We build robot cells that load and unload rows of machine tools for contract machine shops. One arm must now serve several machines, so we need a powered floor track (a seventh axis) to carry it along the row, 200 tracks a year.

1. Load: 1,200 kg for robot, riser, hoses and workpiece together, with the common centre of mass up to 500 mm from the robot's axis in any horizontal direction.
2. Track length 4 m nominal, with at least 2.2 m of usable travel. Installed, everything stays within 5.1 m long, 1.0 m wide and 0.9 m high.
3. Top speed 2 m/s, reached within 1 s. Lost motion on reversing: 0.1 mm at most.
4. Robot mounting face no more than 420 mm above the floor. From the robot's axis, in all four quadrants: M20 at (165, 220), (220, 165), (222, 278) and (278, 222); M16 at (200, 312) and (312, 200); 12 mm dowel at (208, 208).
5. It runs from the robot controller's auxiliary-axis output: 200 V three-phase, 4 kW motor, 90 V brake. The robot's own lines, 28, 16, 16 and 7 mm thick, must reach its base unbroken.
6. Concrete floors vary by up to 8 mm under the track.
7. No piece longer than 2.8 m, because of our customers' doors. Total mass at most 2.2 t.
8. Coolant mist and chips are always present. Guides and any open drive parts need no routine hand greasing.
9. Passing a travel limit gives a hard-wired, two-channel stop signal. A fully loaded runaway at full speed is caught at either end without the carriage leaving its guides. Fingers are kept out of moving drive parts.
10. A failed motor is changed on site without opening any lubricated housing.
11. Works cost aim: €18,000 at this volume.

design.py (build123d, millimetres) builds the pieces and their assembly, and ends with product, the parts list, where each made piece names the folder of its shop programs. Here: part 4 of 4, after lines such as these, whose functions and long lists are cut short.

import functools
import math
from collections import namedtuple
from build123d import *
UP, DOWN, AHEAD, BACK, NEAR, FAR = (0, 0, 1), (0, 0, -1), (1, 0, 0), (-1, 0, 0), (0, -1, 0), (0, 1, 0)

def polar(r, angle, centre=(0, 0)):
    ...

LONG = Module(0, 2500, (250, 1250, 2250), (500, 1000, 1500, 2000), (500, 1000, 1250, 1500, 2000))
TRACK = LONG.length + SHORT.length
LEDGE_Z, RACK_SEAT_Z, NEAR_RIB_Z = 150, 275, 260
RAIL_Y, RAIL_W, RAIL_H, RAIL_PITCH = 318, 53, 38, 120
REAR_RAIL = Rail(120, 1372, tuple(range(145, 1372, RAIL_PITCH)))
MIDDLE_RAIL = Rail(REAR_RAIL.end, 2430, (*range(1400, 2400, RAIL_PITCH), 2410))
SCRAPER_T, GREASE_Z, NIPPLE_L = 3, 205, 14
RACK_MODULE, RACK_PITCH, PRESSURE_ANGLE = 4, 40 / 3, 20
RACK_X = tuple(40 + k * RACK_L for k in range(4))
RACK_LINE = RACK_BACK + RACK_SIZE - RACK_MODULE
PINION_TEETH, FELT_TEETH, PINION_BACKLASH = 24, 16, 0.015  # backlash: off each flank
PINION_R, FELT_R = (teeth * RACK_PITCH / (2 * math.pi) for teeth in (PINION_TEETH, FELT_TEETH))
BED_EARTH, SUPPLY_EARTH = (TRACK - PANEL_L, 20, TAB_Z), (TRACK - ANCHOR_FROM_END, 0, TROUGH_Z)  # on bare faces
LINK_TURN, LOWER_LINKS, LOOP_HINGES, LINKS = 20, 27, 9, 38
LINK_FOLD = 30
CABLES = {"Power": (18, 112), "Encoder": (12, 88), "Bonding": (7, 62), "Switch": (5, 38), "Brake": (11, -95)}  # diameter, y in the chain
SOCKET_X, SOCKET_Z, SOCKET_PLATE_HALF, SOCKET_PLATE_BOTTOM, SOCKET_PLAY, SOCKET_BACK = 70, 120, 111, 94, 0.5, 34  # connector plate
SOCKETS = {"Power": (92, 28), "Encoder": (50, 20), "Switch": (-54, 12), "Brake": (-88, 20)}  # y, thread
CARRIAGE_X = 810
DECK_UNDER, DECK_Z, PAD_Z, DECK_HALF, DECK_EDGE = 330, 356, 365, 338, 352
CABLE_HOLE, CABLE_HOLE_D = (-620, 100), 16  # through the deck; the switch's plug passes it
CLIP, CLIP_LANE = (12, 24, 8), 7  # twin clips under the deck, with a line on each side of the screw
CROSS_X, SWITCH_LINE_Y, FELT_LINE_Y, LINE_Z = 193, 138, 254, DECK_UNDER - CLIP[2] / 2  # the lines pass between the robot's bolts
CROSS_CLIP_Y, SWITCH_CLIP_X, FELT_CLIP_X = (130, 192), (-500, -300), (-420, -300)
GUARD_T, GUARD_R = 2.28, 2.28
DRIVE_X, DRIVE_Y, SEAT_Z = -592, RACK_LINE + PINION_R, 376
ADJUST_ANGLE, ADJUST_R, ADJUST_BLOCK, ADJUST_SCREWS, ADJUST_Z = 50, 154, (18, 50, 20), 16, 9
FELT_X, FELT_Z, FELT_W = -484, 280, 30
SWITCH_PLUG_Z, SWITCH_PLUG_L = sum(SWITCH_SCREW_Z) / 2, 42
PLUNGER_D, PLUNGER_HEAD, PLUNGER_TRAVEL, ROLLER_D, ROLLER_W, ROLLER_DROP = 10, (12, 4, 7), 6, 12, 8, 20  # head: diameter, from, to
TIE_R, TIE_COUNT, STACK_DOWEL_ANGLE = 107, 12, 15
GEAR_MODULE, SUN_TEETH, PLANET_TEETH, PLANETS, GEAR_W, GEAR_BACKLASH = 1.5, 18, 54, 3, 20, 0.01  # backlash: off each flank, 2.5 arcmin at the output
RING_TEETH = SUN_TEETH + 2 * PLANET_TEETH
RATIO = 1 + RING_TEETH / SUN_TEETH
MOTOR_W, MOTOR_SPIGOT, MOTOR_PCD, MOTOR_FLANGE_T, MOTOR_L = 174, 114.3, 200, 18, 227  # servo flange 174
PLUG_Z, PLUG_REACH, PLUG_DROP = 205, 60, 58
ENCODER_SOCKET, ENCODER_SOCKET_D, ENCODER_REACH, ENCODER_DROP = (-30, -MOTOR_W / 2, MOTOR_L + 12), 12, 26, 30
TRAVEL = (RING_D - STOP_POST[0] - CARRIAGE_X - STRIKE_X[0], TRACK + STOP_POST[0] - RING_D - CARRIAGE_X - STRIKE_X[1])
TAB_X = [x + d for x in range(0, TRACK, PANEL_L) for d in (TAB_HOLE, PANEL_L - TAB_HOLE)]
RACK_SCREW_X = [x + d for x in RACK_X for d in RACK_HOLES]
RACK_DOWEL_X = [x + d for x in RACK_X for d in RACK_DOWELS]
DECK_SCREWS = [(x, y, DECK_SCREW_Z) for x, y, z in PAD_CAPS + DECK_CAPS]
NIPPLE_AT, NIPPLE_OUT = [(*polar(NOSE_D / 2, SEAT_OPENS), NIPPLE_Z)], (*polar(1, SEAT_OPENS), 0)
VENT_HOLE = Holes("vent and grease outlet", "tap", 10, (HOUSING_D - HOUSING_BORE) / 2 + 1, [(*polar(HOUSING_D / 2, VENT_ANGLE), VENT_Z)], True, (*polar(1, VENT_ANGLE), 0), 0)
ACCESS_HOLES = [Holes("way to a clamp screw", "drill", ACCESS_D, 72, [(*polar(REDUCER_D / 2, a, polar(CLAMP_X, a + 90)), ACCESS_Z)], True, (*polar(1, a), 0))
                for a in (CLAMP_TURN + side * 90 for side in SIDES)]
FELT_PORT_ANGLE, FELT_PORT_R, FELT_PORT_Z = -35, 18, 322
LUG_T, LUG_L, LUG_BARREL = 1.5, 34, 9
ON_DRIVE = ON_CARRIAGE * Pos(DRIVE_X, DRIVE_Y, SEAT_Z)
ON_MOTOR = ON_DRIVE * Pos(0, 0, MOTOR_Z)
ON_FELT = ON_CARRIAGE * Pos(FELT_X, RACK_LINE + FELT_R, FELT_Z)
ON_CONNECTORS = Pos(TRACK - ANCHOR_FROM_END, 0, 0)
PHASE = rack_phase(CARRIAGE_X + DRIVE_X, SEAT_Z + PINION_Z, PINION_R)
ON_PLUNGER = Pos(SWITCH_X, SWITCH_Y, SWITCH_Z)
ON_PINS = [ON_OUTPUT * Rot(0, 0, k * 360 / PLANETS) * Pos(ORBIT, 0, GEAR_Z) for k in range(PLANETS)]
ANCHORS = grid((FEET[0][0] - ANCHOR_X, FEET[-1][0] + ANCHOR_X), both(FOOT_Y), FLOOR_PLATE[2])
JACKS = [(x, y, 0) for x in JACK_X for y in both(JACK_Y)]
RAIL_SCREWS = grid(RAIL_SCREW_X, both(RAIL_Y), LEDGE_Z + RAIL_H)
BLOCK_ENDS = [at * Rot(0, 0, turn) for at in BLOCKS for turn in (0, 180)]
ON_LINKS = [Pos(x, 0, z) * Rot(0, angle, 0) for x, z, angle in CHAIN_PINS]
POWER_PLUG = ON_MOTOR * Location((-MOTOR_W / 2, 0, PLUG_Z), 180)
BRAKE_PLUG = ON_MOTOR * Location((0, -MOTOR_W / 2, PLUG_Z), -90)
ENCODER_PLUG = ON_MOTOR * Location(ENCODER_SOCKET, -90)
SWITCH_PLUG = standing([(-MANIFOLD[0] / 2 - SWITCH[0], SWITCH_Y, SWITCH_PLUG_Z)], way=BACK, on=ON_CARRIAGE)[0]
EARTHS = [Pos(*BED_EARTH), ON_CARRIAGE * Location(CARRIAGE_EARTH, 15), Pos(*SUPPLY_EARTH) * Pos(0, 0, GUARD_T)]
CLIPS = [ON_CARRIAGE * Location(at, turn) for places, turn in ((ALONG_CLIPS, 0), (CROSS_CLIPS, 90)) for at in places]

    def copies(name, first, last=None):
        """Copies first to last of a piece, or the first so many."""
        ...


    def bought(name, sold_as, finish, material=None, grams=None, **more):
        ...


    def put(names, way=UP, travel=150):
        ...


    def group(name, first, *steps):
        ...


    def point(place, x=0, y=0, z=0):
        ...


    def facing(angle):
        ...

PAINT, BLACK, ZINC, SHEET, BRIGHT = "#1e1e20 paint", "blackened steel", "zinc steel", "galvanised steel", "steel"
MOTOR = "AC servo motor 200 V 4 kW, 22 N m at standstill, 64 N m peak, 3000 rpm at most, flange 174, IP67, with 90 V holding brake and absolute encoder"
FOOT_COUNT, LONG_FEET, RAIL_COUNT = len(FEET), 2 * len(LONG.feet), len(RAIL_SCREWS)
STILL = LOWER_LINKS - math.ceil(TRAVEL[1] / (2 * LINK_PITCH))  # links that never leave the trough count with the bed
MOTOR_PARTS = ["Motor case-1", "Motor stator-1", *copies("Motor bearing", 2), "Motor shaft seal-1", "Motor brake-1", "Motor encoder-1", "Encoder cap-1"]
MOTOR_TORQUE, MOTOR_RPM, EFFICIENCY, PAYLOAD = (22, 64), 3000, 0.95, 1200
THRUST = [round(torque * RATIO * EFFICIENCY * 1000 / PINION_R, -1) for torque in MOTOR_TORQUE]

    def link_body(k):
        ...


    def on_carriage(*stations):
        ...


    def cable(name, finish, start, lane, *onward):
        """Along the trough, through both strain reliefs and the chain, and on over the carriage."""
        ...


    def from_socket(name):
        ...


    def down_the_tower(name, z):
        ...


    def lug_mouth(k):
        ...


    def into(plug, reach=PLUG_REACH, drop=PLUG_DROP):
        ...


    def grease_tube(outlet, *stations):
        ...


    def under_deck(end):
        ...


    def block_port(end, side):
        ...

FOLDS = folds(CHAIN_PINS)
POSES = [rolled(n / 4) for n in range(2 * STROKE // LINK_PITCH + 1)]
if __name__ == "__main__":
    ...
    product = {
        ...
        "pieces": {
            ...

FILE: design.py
            **bought("Motor stator", MOTOR, "copper", "steel", 10800),
            **bought("Motor rotor", MOTOR, BRIGHT, "steel", 7000),
            **bought("Motor bearing", MOTOR, BRIGHT, "steel", 150),
            **bought("Motor shaft seal", MOTOR, "black rubber", "rubber NBR", 15),
            **bought("Motor brake", MOTOR, ZINC, "steel", 2800),
            **bought("Motor encoder", MOTOR, "black plastic", "aluminium", 200),
            **bought("Encoder cap", MOTOR, "#e0100c plastic", "PBT-GF30", 350),
        },
        "bodies": {
            "bed": ["Long bed-1", "Short bed-1"],
            "carriage": [
                "Carriage-1", *copies("Runner block", 4), *copies("Block scraper", 8), *copies("Scraper screw", 16),
                *copies("Block plate", 4), *copies("Block screw", 8), *copies("Plate dowel", 2), *copies("Deck screw", 8), *copies("Deck cap", 8),
                *copies("Near ledge screw", 8), *copies("Far ledge screw", 8), *copies("Manifold screw", 4), *copies("Blanking screw", 4), *copies("Locating disc", 2),
                *copies("Disc screw", 2), "Chain tower-1", *copies("Tower screw", 4), "Chain moving end-1", *copies("Moving end screw", 4), "Near end guard-1", "Far end guard-1",
                *copies("End guard screw", 4), "Seat cover-1", *copies("Cover screw", 3), "Pinion guard-1", *copies("Pinion guard screw", 2), "Manifold-1", "Grease dispenser-1",
                *copies("Metering fitting", 5), "Overtravel switch-1", *copies("Switch screw", 2), "Felt axle-1", "Adjusting block-1", *copies("Adjusting block screw", 2),
                "Push screw-1", "Push screw nut-1", "Pivot dowel-1", "Drive plate-1", *copies("Drive washer", 7), *copies("Drive screw", 7), *copies("Bearing cup", 2), "Shaft seal-1",
                "Ring gear-1", *copies("Stack dowel", 2), "Reducer housing-1", "Grease nipple-1", "Relief valve-1", "Motor adapter-1", *copies("Tie screw", TIE_COUNT), *MOTOR_PARTS,
                "Input bearing outer ring-1", "Bore circlip-1", "Input seal-1", *copies("Access plug", 2),
                *copies("Motor screw", 4), "Power plug-1", "Brake plug-1", "Encoder plug-1", "Switch plug-1", "Deck grommet-1",
                *copies("Line clip", len(CLIPS)), *copies("Clip screw", len(CLIPS)), "Earth lug-2", "Earth screw-2"],
            "output": ["Planet carrier-1", *copies("Bearing cone", 2), "Bearing spacer-1", "Pinion key-1", "Pinion-1", "Pinion cap-1", "Pinion screw-1",
                       *copies("Planet pin", PLANETS), *copies("Thrust washer", 2 * PLANETS), "Carrier ring-1", *copies("Carrier screw", PLANETS)],
            "rotor": ["Motor rotor-1", "Input coupling-1", *copies("Clamp screw", 2), "Sun gear-1", "Input bearing inner ring-1", "Shaft circlip-1"],
            "plunger": ["Switch plunger-1"],
            **{f"planet {k}": [f"Planet gear-{k}", f"Needle bearing-{k}"] for k in range(1, PLANETS + 1)},
            "felt": ["Felt pinion-1"],
            **{f"link {k}": [f"Chain link-{k}"] for k in range(STILL + 1, LINKS + 1)},
        },
        "joins": [
            *[[f"Buffer ring-{k}", f"Stop bracket-{k}", "weld"] for k in range(1, 5)],  # MAG on the preheated bracket, a flare-bevel seam above and below
            *[[f"{name}-{k}", "Long bed-1" if x < LONG.length else "Short bed-1", "press"] for name, xs in (
                ("Rack dowel", RACK_DOWEL_X), ("Stop dowel", (0, 0, TRACK, TRACK)), ("Splice dowel", (0, TRACK) * 2), ("Zero pin", (0, TRACK))) for k, x in enumerate(xs, 1)],
            *[[f"Rail cap-{k}", f"{'Rear' if x < REAR_RAIL.end else 'Middle' if x < MIDDLE_RAIL.end else 'Front'} rail-{1 + (y > 0)}", "press"] for k, (x, y, z) in enumerate(RAIL_SCREWS, 1)],
            *[[f"Plate dowel-{k}", f"Block plate-{k + 2}", "press"] for k in (1, 2)],
            *[[name, "Carriage-1", "press"] for name in copies("Deck cap", 8)],
            ["Pivot dowel-1", "Carriage-1", "press"],
            *[[name, "Drive plate-1", "press"] for name in (*copies("Bearing cup", 2), *copies("Stack dowel", 2), "Shaft seal-1")],
            *[[name, "Planet carrier-1", "press"] for name in (*copies("Bearing cone", 2), *copies("Planet pin", PLANETS), "Pinion-1")],
            *[[f"Needle bearing-{k}", f"Planet gear-{k}", "press"] for k in range(1, PLANETS + 1)],
            ["Input coupling-1", "Motor rotor-1", "clamp"],
            *[[name, "Input coupling-1", "press"] for name in ("Sun gear-1", "Input bearing inner ring-1")],
            ["Input seal-1", "Reducer housing-1", "press"],
            *[[name, "Motor adapter-1", "press"] for name in copies("Access plug", 2)],
            ["Deck grommet-1", "Carriage-1", "press"],
            # each plug is pushed on by hand and held by its screwed coupling ring
            ["Power plug-1", "Motor case-1", "press"],
            ["Brake plug-1", "Motor case-1", "press"],
            ["Encoder plug-1", "Encoder cap-1", "press"],
            ["Switch plug-1", "Overtravel switch-1", "press"],
            # thread locker
            ["Pinion screw-1", "Planet carrier-1", "glue"],
            ["Felt axle-1", "Carriage-1", "glue"],
            *[[f"Carrier screw-{k}", f"Planet pin-{k}", "glue"] for k in range(1, PLANETS + 1)],
            *[[name, "Input coupling-1", "glue"] for name in copies("Clamp screw", 2)],
            *[[f"Jack pad-{k}", f"Jack screw-{k}", "glue"] for k in range(1, len(JACKS) + 1)],
        ],
        "joints": [
            {"name": "travel", "type": "slide", "on": "bed", "moves": "carriage", "at": [CARRIAGE_X, 0, LEDGE_Z + RAIL_H], "axis": AHEAD, "range": TRAVEL},
            {"name": "pinion", "type": "hinge", "on": "carriage", "moves": "output", "at": list(ON_DRIVE.position), "axis": UP},
            {"name": "motor", "type": "hinge", "on": "carriage", "moves": "rotor", "at": list(ON_MOTOR.position), "axis": UP},
            *[{"name": f"planet {k}", "type": "hinge", "on": "output", "moves": f"planet {k}", "at": list(at.position), "axis": UP} for k, at in enumerate(ON_PINS, 1)],
            {"name": "felt pinion", "type": "hinge", "on": "carriage", "moves": "felt", "at": list(ON_FELT.position), "axis": UP},
            {"name": "switch plunger", "type": "slide", "on": "carriage", "moves": "plunger", "at": list(ON_PLUNGER.position), "axis": UP, "range": [0, PLUNGER_TRAVEL]},
            *[{"name": f"chain {k}", "type": "hinge", "on": link_body(k - 1), "moves": link_body(k), "at": list(ON_LINKS[k - 1].position), "axis": FAR, "limp": True,
               "range": [-fold, LINK_FOLD - fold]} for k, fold in FOLDS.items()],
        ],
        "loops": [{"between": [link_body(LINKS), "carriage"], "at": list(ON_LINKS[-1].position), "axis": FAR}],
        "stops": [{"joint": "travel", "at": TRAVEL[0], "between": ["Carriage-1", "Buffer ring-1"]},
                  {"joint": "travel", "at": TRAVEL[1], "between": ["Carriage-1", "Buffer ring-3"]}],
        "followers": [{"joint": "switch plunger", "between": ["Switch plunger-1", *copies("Switch dog", 2)], "toward": -1}],
        "couples": [
            {"follows": "pinion", "drive": "travel", "ratio": -math.degrees(1 / PINION_R), "between": ["Pinion-1", "Rack-1"]},
            {"follows": "felt pinion", "drive": "travel", "ratio": -math.degrees(1 / FELT_R), "between": ["Felt pinion-1", "Rack-1"]},
            {"follows": "motor", "drive": "pinion", "ratio": RATIO, "planet": True, "between": ["Sun gear-1", "Planet gear-1"]},
            *[{"follows": f"planet {k}", "drive": "pinion", "ratio": -RING_TEETH / PLANET_TEETH, "planet": True, "between": [f"Planet gear-{k}", "Ring gear-1"]} for k in range(1, PLANETS + 1)],
        ],
        # "rated" holds up to 1.1 m/s; at the top speed the motor's 4 kW leave 1.9 kN
        "drives": [{"joint": "travel", "by": ["Motor stator-1", "Motor rotor-1"], "rated": THRUST[0], "peak": THRUST[1],
                    "speed": round(MOTOR_RPM / 60 / RATIO * PINION_TEETH * RACK_PITCH), "brake": True}],
        "tools": [{"on": "Carriage-1", "at": [CARRIAGE_X, 0, PAD_Z], "payload_kg": PAYLOAD}],
        # All supplies come from the robot's controller, through the four sockets on the connector plate; their breaker and fuses are in its cabinet:
        #   200 V three-phase, 18 A rated, 55 A for the half second of a start (the plugs' 46 A is continuous): auxiliary-axis amplifier > power socket > 18 mm cable, 4 x 6 mm2 with earth > motor
        #   90 V DC, 0.4 A: brake output > brake socket > 11 mm grey cable > spring-applied brake
        #   5 V, 0.3 A, and 6 V battery: amplifier's feedback input > encoder socket > 12 mm screened cable > absolute encoder
        #   24 V, 0.1 A, two channels: safety input > switch socket > 5 mm cable > the overtravel switch's two closed contacts, which a dog forces open
        # The overtravel switch and the controller's stop buttons drop the amplifier's contactor and the brake output.
        # Earth: the power socket's earth pin feeds the motor's earth core, and a 7 mm wire of 10 mm2 to an earth screw through connector plate and bed;
        # a second such wire runs through the chain from bed to carriage.
        # The carried robot brings its own lines: they run unbroken along the trough, through the chain's free grips, and down the tower's tie holes to its base.
        # The dispenser has its own battery; the 4 mm lines are its grease tubes.
        "cables": [
            cable("Power", "black rubber", from_socket("Power"), 101, down_the_tower("Power", 520),
                  on_carriage(((-763, 205, 426), (0.2, 1, 0)), ((DRIVE_X - MOTOR_W / 2 - PLUG_REACH, DRIVE_Y, 520), UP)), into(POWER_PLUG)),
            cable("Encoder", "black rubber", from_socket("Encoder"), 84, down_the_tower("Encoder", 490),
                  on_carriage(((-706, 128, 408), (1, 0.45, 0)), ((-630, 166, 490), (0, 0.05, 1)), ((-622, 181, 620), UP)), into(ENCODER_PLUG, ENCODER_REACH, ENCODER_DROP)),
            cable("Brake", "grey rubber", from_socket("Brake"), -88,
                  on_carriage(((-765, -95, 700), AHEAD), ((-690, -108, 700), (1, -0.1, -0.1)), ((-632, -72, 626), (0.1, 0.55, -0.85)), ((-636, 43, 492), (0, 0.85, -0.5)),
                              ((-620, 100, 470), (0.35, 1, 0)), ((-596, 150, 530), (0.05, 0.05, 1))), into(BRAKE_PLUG)),
            cable("Switch", "black rubber", from_socket("Switch"), -54, down_the_tower("Switch", 470),
                  on_carriage(((-700, 96, 398), (1, 0.2, 0)), ((*CABLE_HOLE, DECK_Z + 6), DOWN), ((*CABLE_HOLE, DECK_UNDER - 2), DOWN), ((-585, 125, 296), (1, 0.4, 0)),
                              ((SWITCH_CLIP_X[0] - CLIP[0], SWITCH_LINE_Y, LINE_Z), AHEAD), ((-CROSS_X - CLIP_LANE - 25, SWITCH_LINE_Y, LINE_Z), AHEAD),
                              ((-CROSS_X - CLIP_LANE, SWITCH_LINE_Y + 25, LINE_Z), FAR), ((-CROSS_X - CLIP_LANE, 262, LINE_Z), FAR), ((-205, 306, 262), DOWN)),
                  [["carriage", point(SWITCH_PLUG, z=SWITCH_PLUG_L), AHEAD]]),
            cable("Bonding", "#c8c020 rubber", [lug_mouth(0)], BED_EARTH[1], down_the_tower("Bonding", 500),
                  on_carriage(((-784, 80, 412), (0, 0.2, -1))), [["carriage", lug_mouth(1), list(Plane(EARTHS[1]).x_dir)]]),
            {"d": CABLES["Bonding"][0], "finish": "#c8c020 rubber", "through": [
                ["bed", point(ON_CONNECTORS, SOCKET_X - GUARD_T / 2 - SOCKET_BACK, SOCKETS["Power"][0] - 8, SOCKET_Z + 4), [-1, -0.4, 0]],
                ["bed", point(EARTHS[2], -LUG_L, 66, -21), [-1, -0.2, 0.1]], ["bed", point(EARTHS[2], -2 * LUG_L, 30, -8), [0, -1, 0.4]], ["bed", lug_mouth(2), AHEAD]]},
            grease_tube(0, ((-80, 312, GREASE_Z), BACK), block_port(-1, 1)),
            grease_tube(1, ((-60, 290, 240), (-1, -0.3, 1)), ((-190, 258, 312), (-1, 0, 0.25)), *(((x, FELT_LINE_Y, LINE_Z), BACK) for x in (FELT_CLIP_X[1] + CLIP[0], FELT_CLIP_X[0] - CLIP[0] / 2)),
                        ((*polar(FELT_PORT_R, FELT_PORT_ANGLE, (FELT_X, RACK_LINE + FELT_R)), FELT_PORT_Z), facing(FELT_PORT_ANGLE + 180))),
            grease_tube(2, ((-20, 300, 270), (-0.5, 0, 1)), ((-130, 292, LINE_Z), BACK), *under_deck(-1), ((-186, -300, 262), DOWN), block_port(-1, -1)),
            grease_tube(3, ((42, 300, 270), (0.5, 0, 1)), ((130, 292, LINE_Z), AHEAD), *under_deck(1), ((186, -300, 262), DOWN), block_port(1, -1)),
            grease_tube(4, ((80, 312, GREASE_Z), AHEAD), block_port(1, 1)),
        ],
        "order": [
            *[group(name.lower(), f"{name}-1", put(copies("Levelling screw", *feet)), put(copies("Lock nut", *feet)), put(copies("Jack screw", *jacks)), put(copies("Jack pad", *jacks), DOWN))
              for name, feet, jacks in (("Long bed", (1, LONG_FEET), (1, 4)), ("Short bed", (LONG_FEET + 1, FOOT_COUNT), (5, 8)))],
            *[group(f"stop {k}", f"Stop bracket-{k}", put(f"Buffer ring-{k}")) for k in range(1, 5)],
            *[group(f"planet {k}", f"Planet gear-{k}", put(f"Needle bearing-{k}")) for k in range(1, PLANETS + 1)],
            group("carrier", "Planet carrier-1", put(copies("Planet pin", PLANETS)), put(copies("Thrust washer", PLANETS)), *[put(f"@planet {k}") for k in range(1, PLANETS + 1)],
                  put(copies("Thrust washer", PLANETS + 1, 2 * PLANETS)), put("Carrier ring-1"), put(copies("Carrier screw", PLANETS))),
            group("input", "Input coupling-1", put("Sun gear-1", DOWN)),
            # the room between the input bearing and its seal is half filled with grease, for the lip
            group("housing", "Reducer housing-1", put(["Input bearing outer ring-1", "Input bearing inner ring-1"], DOWN), put("Bore circlip-1", DOWN), put("Input seal-1"),
                  put("@input", UP, 200), put("Shaft circlip-1", DOWN)),
            # the faces of the stack get a film of flange sealant, which is no piece
            group("reducer", "Drive plate-1", put(["Bearing cup-2", "Bearing cone-2"]), put("@carrier", UP, 200), put("Bearing spacer-1", DOWN), put(["Bearing cup-1", "Bearing cone-1"], DOWN),
                  put("Shaft seal-1", DOWN), {"put": ["Pinion key-1"], "path": [[*polar(8, PHASE), 0], [0, 0, -150]]}, put("Pinion-1", DOWN), put("Pinion cap-1", DOWN), put("Pinion screw-1", DOWN),
                  put(copies("Stack dowel", 2)), put("Ring gear-1"), put("@housing"), put("Motor adapter-1"), put(copies("Tie screw", TIE_COUNT), UP, 200),
                  put("Grease nipple-1", NIPPLE_OUT), put("Relief valve-1", VENT_HOLE.out)),
            group("manifold", "Manifold-1", put(copies("Metering fitting", 5), NEAR), put("Grease dispenser-1", AHEAD), put(["Overtravel switch-1", "Switch plunger-1"], BACK), put(copies("Switch screw", 2), BACK),
                  put("Switch plug-1", BACK)),
            group("carriage", "Carriage-1", put("@manifold", DOWN), put(copies("Manifold screw", 4)), put(copies("Blanking screw", 4)), put(["Felt axle-1", "Felt pinion-1"], DOWN),
                  put("Deck grommet-1"), put(copies("Line clip", len(CLIPS)), DOWN), put(copies("Clip screw", len(CLIPS)), DOWN)),
            {"put": copies("Floor plate", FOOT_COUNT)},
            put("@long bed", UP, 300),
            put("@short bed", UP, 300),
            put(copies("Splice dowel", 4) + copies("Stop dowel", 4) + copies("Zero pin", 2)),
            put(copies("Splice bar", 2)),
            put(copies("Splice screw", 8)),
            put(copies("Foot bolt", FOOT_COUNT), UP, 300),
            put(copies("Floor anchor", len(ANCHORS)), UP, 300),
            *[put(copies(f"{name} rail", 2), UP, 200) for name in ("Rear", "Middle", "Front")],
            put(copies("Rail screw", RAIL_COUNT), UP, 200),
            put(copies("Rail cap", RAIL_COUNT)),
            # each rack is clamped to the shoulder, pitched to the last with a gauge rack and screwed down; only then is the bed reamed through it, and pinned
            *[put(name) for name in copies("Rack", len(RACK_X))],
            put(copies("Rack screw", len(RACK_SCREW_X))),
            put(copies("Rack dowel", len(RACK_DOWEL_X))),
            put(copies("Switch dog", 2), UP, 200),
            put(copies("Dog screw", 4), UP, 200),
            put(copies("Trough panel", len(TAB_X)), UP, 200),
            put(copies("Trough screw", 2 * len(TAB_X)), UP, 220),
            put(copies("Tray arm", 2), UP, 200),
            put(copies("Tray arm screw", 4), UP, 200),
            put("Tray extension-1", BACK),
            put(copies("Tray screw", 4), BACK),
            group("connectors", "Connector plate-1", put([f"{name} socket-1" for name in SOCKETS], BACK, 200), put([f"{name} socket nut-1" for name in SOCKETS], AHEAD)),
            put("@connectors", UP, 250),
            put(copies("Connector plate screw", 4), UP, 200),
            put("Chain fixed end-1", UP, 200),
            put(copies("Fixed end screw", 4), UP, 200),
            # the chain comes whole, with its cables laid in under snap-on lids, and is unrolled into the trough
            *[{"put": [name], "in_place": "opened"} for name in copies("Chain link", LOWER_LINKS)],
            *[group(f"block {k}", f"Runner block-{k}", *[put(names, Plane(BLOCK_ENDS[n - 1]).x_dir) for n in (2 * k - 1, 2 * k)
                                                         for names in (f"Block scraper-{n}", copies("Scraper screw", 2 * n - 1, 2 * n))]) for k in range(1, 5)],
            *[put(f"@block {k}", BACK, 2000) for k in (2, 1, 4, 3)],
            *[put(f"@stop {k}") for k in range(1, 5)],
            put(copies("Stop screw", 12)),
            # the far plates take their dowels on the bench press, so that no pressing force passes through the blocks' balls
            *[group(f"far plate {k}", f"Block plate-{k + 2}", put(f"Plate dowel-{k}")) for k in (1, 2)],
            put(copies("Block plate", 2)),
            *[put(f"@far plate {k}") for k in (1, 2)],
            put(copies("Block screw", 8)),
            put("@carriage", UP, 600),
            # the dowelled far side is tightened first, the near side after the carriage has been pushed through its stroke
            *[put(copies(f"{name} ledge screw", 8) + [f"Deck screw-{k}" for k, (x, y, z) in enumerate(DECK_SCREWS, 1) if side * y > 0], UP, 200)
              for name, side in (("Far", 1), ("Near", -1))],
            put(copies("Deck cap", 8)),
            {"put": ["@reducer"], "path": [[0, 10, 0], [0, 0, 500]]},
            put("Pivot dowel-1"),
            put("Adjusting block-1"),
            put(copies("Adjusting block screw", 2)),
            put("Push screw-1", facing(ADJUST_ANGLE)),
            put("Push screw nut-1", facing(ADJUST_ANGLE)),
            put(copies("Drive washer", 7), UP, 200),
            put(copies("Drive screw", 7), UP, 200),
            put([*MOTOR_PARTS, "Motor rotor-1"], UP, 400),

            *[put(f"{name}-{k}", way.out) for name in ("Clamp screw", "Access plug") for k, way in enumerate(ACCESS_HOLES, 1)],
            put(copies("Motor screw", 4), UP, 60),
            {"put": ["Pinion guard-1"], "path": [[0, 0, -12], [-75, 0, 0], [0, 250, 0]]},
            {"put": copies("Pinion guard screw", 2), "path": [[0, 0, -30], [0, 250, 0]]},
            put(copies("Earth lug", len(EARTHS)), UP, 200),
            put(copies("Earth screw", len(EARTHS)), UP, 200),
            put("Chain tower-1", UP, 500),
            put(copies("Tower screw", 4), UP, 60),
            *[{"put": [name], "in_place": "opened"} for name in (*copies("Chain link", LOWER_LINKS + 1, LINKS), "Chain moving end-1")],
            put(copies("Moving end screw", 4)),
            put(copies("Locating disc", 2) + ["Seat cover-1", "Near end guard-1", "Far end guard-1"]),
            put(copies("Disc screw", 2) + copies("Cover screw", 3) + copies("End guard screw", 4)),
            put("Power plug-1", BACK),
            put(["Brake plug-1", "Encoder plug-1"], NEAR, 40),
        ],
        "show": [{"move": pose, "seconds": 0.055, "steady": True} for pose in POSES[1:] + POSES[-2::-1]],
        "carries": [{"on": ["Carriage-1"], "newtons": round(9.81 * PAYLOAD)}],
        "stands": False,
        # on site each of the twenty holes in the floor plates takes an anchor; only the four at the corners are drawn
        "mounted": copies("Floor plate", FOOT_COUNT) + copies("Floor anchor", len(ANCHORS)),
        "spec": {"size": [4620, 883, 812], "grams": 1900000, "volts": 200, "watts": 4000},
    }
